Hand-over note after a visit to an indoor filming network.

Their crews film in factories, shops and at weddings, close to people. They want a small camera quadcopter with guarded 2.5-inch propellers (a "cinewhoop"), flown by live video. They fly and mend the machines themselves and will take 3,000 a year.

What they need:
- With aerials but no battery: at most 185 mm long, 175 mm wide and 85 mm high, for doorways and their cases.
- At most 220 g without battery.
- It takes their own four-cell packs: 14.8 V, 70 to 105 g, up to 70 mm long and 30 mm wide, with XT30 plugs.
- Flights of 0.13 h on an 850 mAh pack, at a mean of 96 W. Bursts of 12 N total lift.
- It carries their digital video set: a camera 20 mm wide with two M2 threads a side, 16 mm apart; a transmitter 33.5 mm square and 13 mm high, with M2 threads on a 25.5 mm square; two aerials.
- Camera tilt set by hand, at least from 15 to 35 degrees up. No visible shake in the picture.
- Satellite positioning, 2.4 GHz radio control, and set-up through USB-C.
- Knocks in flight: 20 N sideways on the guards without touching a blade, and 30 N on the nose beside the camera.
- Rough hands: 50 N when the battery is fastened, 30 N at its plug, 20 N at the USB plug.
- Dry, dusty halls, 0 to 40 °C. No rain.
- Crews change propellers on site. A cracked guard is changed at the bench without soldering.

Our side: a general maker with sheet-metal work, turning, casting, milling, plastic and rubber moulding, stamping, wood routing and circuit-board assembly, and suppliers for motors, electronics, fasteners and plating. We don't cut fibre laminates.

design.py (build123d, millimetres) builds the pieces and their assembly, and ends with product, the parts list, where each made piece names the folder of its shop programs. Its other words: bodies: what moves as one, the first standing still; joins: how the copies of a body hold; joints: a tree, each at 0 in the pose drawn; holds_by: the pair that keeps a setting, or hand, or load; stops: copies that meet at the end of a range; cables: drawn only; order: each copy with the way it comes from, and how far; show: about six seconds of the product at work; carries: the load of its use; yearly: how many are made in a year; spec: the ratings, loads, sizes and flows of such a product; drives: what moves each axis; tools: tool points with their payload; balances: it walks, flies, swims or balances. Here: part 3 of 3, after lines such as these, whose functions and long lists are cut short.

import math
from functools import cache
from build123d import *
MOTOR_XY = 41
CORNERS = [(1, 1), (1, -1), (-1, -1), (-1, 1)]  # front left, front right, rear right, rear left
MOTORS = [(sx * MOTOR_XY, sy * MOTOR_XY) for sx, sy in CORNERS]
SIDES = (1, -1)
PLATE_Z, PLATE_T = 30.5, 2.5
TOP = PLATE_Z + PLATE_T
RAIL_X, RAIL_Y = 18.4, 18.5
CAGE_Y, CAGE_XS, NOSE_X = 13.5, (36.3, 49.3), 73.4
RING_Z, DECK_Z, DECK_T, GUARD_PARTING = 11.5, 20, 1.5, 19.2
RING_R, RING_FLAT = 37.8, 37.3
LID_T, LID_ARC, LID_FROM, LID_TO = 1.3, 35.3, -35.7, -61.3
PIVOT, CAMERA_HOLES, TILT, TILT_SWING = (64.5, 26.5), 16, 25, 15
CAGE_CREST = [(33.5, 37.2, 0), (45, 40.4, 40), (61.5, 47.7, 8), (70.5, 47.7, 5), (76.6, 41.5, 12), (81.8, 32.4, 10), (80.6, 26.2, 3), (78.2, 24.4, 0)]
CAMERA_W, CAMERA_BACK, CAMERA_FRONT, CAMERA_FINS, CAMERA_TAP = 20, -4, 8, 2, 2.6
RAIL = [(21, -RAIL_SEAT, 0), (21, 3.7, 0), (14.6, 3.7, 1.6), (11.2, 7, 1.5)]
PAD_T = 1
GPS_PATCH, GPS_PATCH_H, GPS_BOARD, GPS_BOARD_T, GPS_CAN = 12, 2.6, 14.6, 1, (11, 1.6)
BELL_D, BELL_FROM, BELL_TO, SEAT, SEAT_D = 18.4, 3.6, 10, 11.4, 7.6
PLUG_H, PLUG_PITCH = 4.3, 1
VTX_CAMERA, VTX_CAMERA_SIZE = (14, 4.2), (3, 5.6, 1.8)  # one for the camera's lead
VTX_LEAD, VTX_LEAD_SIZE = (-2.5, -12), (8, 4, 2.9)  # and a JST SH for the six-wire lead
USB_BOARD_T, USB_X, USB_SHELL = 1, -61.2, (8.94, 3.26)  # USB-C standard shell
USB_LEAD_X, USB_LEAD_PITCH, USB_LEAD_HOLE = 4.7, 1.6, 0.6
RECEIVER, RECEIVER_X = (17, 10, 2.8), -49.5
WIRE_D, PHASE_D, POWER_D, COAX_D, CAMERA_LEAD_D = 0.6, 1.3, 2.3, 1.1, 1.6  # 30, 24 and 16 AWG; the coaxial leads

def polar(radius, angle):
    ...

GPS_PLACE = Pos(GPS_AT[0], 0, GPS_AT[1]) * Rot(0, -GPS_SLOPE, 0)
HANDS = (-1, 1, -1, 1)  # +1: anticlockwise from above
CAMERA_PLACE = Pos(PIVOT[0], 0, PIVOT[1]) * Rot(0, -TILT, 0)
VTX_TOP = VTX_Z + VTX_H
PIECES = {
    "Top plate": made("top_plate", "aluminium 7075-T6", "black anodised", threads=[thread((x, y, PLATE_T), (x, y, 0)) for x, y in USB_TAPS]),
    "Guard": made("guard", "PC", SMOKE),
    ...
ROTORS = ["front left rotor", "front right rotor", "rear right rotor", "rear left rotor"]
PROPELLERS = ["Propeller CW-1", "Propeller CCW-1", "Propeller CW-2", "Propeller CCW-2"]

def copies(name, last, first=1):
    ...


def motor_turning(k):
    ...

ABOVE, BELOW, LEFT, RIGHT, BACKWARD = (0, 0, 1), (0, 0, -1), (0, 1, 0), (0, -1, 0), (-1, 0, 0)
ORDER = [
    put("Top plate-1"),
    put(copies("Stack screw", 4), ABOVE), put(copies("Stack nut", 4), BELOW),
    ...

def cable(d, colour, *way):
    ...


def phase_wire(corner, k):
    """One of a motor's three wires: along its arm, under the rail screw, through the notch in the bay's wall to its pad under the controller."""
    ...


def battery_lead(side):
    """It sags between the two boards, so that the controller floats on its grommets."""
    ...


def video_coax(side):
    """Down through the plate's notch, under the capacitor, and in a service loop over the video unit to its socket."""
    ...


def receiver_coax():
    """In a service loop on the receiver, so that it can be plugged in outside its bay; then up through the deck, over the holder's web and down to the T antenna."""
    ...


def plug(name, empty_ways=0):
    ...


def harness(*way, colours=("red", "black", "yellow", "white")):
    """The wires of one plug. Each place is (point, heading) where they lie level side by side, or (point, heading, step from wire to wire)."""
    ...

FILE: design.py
# Rails. Battery: 4S lithium pack, 14.8 V (17.4 V at most), 6.5 A mean, through the XT30 socket, its capacitor and two 16 AWG leads to the controller, where a TVS diode clamps it.
#   It feeds the four three-phase bridges and the video unit (0.5 A). 10 V, 0.1 A: the bridges' gates. 5 V, 1 A, from the controller's converter: GPS and receiver. 3.3 V, 0.3 A: processors and sensors.
#   USB and the converter each reach the 5 V rail through a diode, so the tuning port feeds neither the battery rail nor the video unit.
#   As on all such craft there is no fuse. A shunt measures the pack's current: the controller counts the charge, warns the pilot, and holds the sum of the four drives
#   to the XT30's 30 A in bursts and to its 15 A over a minute. Boards and leads bear 42 A, the peaks of all four at once.
# Each motor: its own bridge on the controller, three 24 AWG wires; slowed and sensed through these, with no encoder. Gyro and barometer are on the controller.
# Camera: coaxial lead to the video unit. Video unit: six wires; GPS, receiver and USB board: four each; all to keyed JST SH sockets under the controller.
#   The USB plug has five ways and fits no other socket; GPS and receiver have the same pin-out. A TVS array on the USB board clamps its data lines.
# Stop: the radio's arming switch or a lost signal turns the bridges off; pulling the battery plug isolates all.
CABLES = [
    *[phase_wire(corner, k) for corner in CORNERS for k in (-1, 0, 1)],
    *[battery_lead(side) for side in SIDES],
    *[video_coax(side) for side in SIDES],
    cable(CAMERA_LEAD_D, "black", ((CAMERA_PLACE * Pos(CAMERA_BACK - CAMERA_FINS, 0, 4)).position, (-math.cos(math.radians(TILT)), 0, -math.sin(math.radians(TILT))), "camera"),
          ((43, 0, 21.2), BACKWARD), ((29, 0, 21.1), BACKWARD), ((18, -3.7, 21.3), (-1, -0.3, 0)), ((3, -5.2, 21.3), BACKWARD), ((-2.2, 0, 21), (0, 1, -0.1)), ((3, 5.2, 19.8), (1, 0, -0.25)),
          ((VTX_CAMERA[0] - VTX_CAMERA_SIZE[0] / 2, VTX_CAMERA[1], VTX_TOP + VTX_CAMERA_SIZE[2] / 2), (1, 0, -0.1))),
    *harness(plug("video"), ((9.6, -13.9, 18), (-0.4, -0.9, 0), (0.82, 0.1, 0)), ((6.2, -18.2, 19.9), (-0.45, -0.6, 0.75), (0.75, -0.1, 0)), ((4.4, -22, 23.2), RIGHT),
             ((4.4, -24.2, 21), BELOW, (WIRE_D, 0, 0)), ((4.4, -23.4, 14.6), BELOW, (WIRE_D, 0, 0)), ((0.95, -23, 11.15), BACKWARD, (0, 0, -WIRE_D)), ((-2.5, -22.6, 14.6), (0, 0.1, 1), (-WIRE_D, 0, 0)),
             ((-2.5, -19.6, 17.45), LEFT), ((VTX_LEAD[0], VTX_LEAD[1] - VTX_LEAD_SIZE[1] / 2, VTX_TOP + VTX_LEAD_SIZE[2] / 2), LEFT, (-PLUG_PITCH, 0, 0)),
             colours=("red", "black", "white", "grey", "brown", "yellow")),  # folded into the side lobe
    *harness(plug("gps"), ((13.8, 9.4, 18.3), (0.9, -0.35, 0)), ((21, 4.6, 20), (1, -0.3, 0.4)), ((31, 3, 25), (1, 0, 0.35)), ((42, 3, 27), (1, 0, 0.15)), ((46.6, 3, 32), ABOVE, (0, WIRE_D, 0)),
             ((GPS_PLACE * Pos(0, 3, -GPS_PATCH_H - GPS_BOARD_T - GPS_CAN[1])).position, ABOVE, (0, WIRE_D, 0))),
    *harness(plug("receiver"), ((-14.1, -9.8, 18), (-0.9, 0.35, 0)), ((-23, -5.4, 16.6), (-1, 0.25, -0.15), (0, 0.3, 0.52)), ((-32.3, -4.3, 15), BACKWARD, (0, 0, WIRE_D)), ((-37, -3.4, 14.4), (-1, 0.15, 0), (0, 0, WIRE_D)),
             ((RECEIVER_X + RECEIVER[0] / 2, -3, RING_Z + LID_T + RECEIVER[2] / 2), BACKWARD, (0, 0, WIRE_D)), colours=("white", "yellow", "black", "red")),  # from pin 4 to pin 1: its socket faces the other way
    *harness(plug("usb", 1), ((-13.9, 9.6, 18.3), (-0.9, -0.35, 0)), ((-20, 5.6, 19.4), (-1, -0.4, 0.25)), ((-28, 3.4, 22), (-1, 0, 0.1)), ((-42, 3.2, 23.2), (-1, -0.1, 0.15)), ((-52, 0.6, 25.5), (-1, -0.2, 0.35)),
             ((USB_X + USB_LEAD_X, 0, TOP), ABOVE, (0, USB_LEAD_PITCH, 0)), colours=("black", "green", "white", "red")),
    receiver_coax(),
]

TORQUE_PER_AMP = 0.00208  # N m, from 4600 rpm per volt
LOADED_RPM = 50000
SOFTEST = 160  # the side of a rear ring that gives most


def spin(turns):
    return {name: hand * 360 * turns for name, hand in zip(ROTORS, HANDS)}


product = {
    "name": "2.5-inch cinewhoop FPV quadcopter",
    "yearly": 3000,
    "pieces": PIECES,
    "bodies": {
        "frame": ["Top plate-1"],
        **{name: [*motor_turning(k), PROPELLERS[k - 1], *copies("Propeller screw", 2 * k, 2 * k - 1)] for k, name in enumerate(ROTORS, 1)},
        "camera": ["Camera-1", "Camera lens-1", *copies("Camera damper", 4), *copies("Camera screw", 4)],
    },
    "joins": [
        *[[name, "Guard-1" if k < 3 else "Rear mount-1", "press"] for k, name in enumerate(copies("Insert", 5))],  # knurled and melted in
        *[[name, "Rear mount-1", "press"] for name in [*copies("Video antenna", 2), *copies("Mount bush", 2)]],
        *[[name, "Socket board-1", "solder"] for name in [*copies("Socket pin", 2), "Capacitor-1"]],
        *[["Battery strap-1", name, "tie"] for name in copies("Strap rail", 2)],  # each end is folded round its rail and held by hook and loop
        ["USB socket-1", "USB board-1", "solder"],
        *[["Capacitor staking-1", name, "glue"] for name in ("Capacitor-1", "Top plate-1")],
        ["Hood-1", "Top plate-1", "snap"],
        ["GPS module-1", "Hood-1", "press"],
        ["T antenna-1", "Antenna holder-1", "press"],
        ["Receiver-1", "Receiver cover-1", "glue"],  # double-sided tape
        ["Battery pad-1", "Top plate-1", "glue"],  # self-adhesive
    ],
    "joints": [
        *[{"name": name, "type": "hinge", "on": "frame", "moves": name, "at": [x, y, PLATE_Z - SEAT / 2], "axis": [0, 0, 1]} for name, (x, y) in zip(ROTORS, MOTORS)],
        {"name": "camera tilt", "type": "hinge", "on": "frame", "moves": "camera", "at": [PIVOT[0], 0, PIVOT[1]], "axis": [0, -1, 0], "range": [-TILT_SWING, TILT_SWING],
         "holds_by": ["Camera damper-1", "Camera plate left-1"]},
    ],
    "stops": [{"joint": "camera tilt", "at": side * TILT_SWING, "between": ["Camera damper-2", "Camera plate left-1"]} for side in SIDES],
    "drives": [{"joint": name, "by": [f"Motor stator-{k}", f"Motor magnet ring-{k}"], "rated": round(8 * TORQUE_PER_AMP, 3), "peak": round(10 * TORQUE_PER_AMP, 3), "speed": 6 * LOADED_RPM, "brake": False}
               for k, name in enumerate(ROTORS, 1)],
    "tools": [{"on": "Battery pad-1", "at": [0, 0, TOP + PAD_T + 14], "payload_kg": 0.105}],  # the largest battery, which is not sold with it
    "balances": True,  # it flies
    "carries": [{"on": ["Battery pad-1"], "newtons": 4.5}],  # that battery at full thrust
    "cables": CABLES,
    "order": ORDER,
    "show": [{"move": {"camera tilt": -TILT_SWING}, "seconds": 0.7}, {"move": {"camera tilt": TILT_SWING, **spin(1)}, "seconds": 1.3},
             {"move": {"camera tilt": 0, **spin(4)}, "seconds": 1.2}, {"move": spin(16), "seconds": 2.8, "steady": True}],
    "spec": {"grams": 184, "size": [163, 156, None], "volts": 14.8, "watts": 96, "run_hours": 0.13,
             "loads": [*[{"on": name, "newtons": 3, "way": [0, 0, 1]} for name in copies("Motor base", 4)],  # full thrust
                       {"on": "Battery socket-1", "newtons": 30, "way": [0, 0, -1]}, {"on": "USB socket-1", "newtons": 20, "way": [-1, 0, 0]},  # plugging and unplugging
                       {"on": "Strap rail-1", "newtons": 50, "way": [0, 0, 1], "at": [0, RAIL_Y, TOP + RAIL[-1][1]]},  # the strap drawn tight
                       {"on": "Guard-1", "newtons": 20, "way": [-1, 0, 0], "at": [MOTOR_XY + RING_R, MOTOR_XY, GUARD_PARTING]},  # bumps in flight
                       {"on": "Guard-1", "newtons": 20, "way": [*polar(-1, SOFTEST), 0], "at": [*(m + d for m, d in zip(MOTORS[3], polar(RING_R, SOFTEST))), GUARD_PARTING]},
                       {"on": "Camera plate left-1", "newtons": 30, "way": [-1, 0, 0], "at": [CAGE_CREST[5][0] - 1, CAGE_Y, CAGE_CREST[5][1]]}]},
}
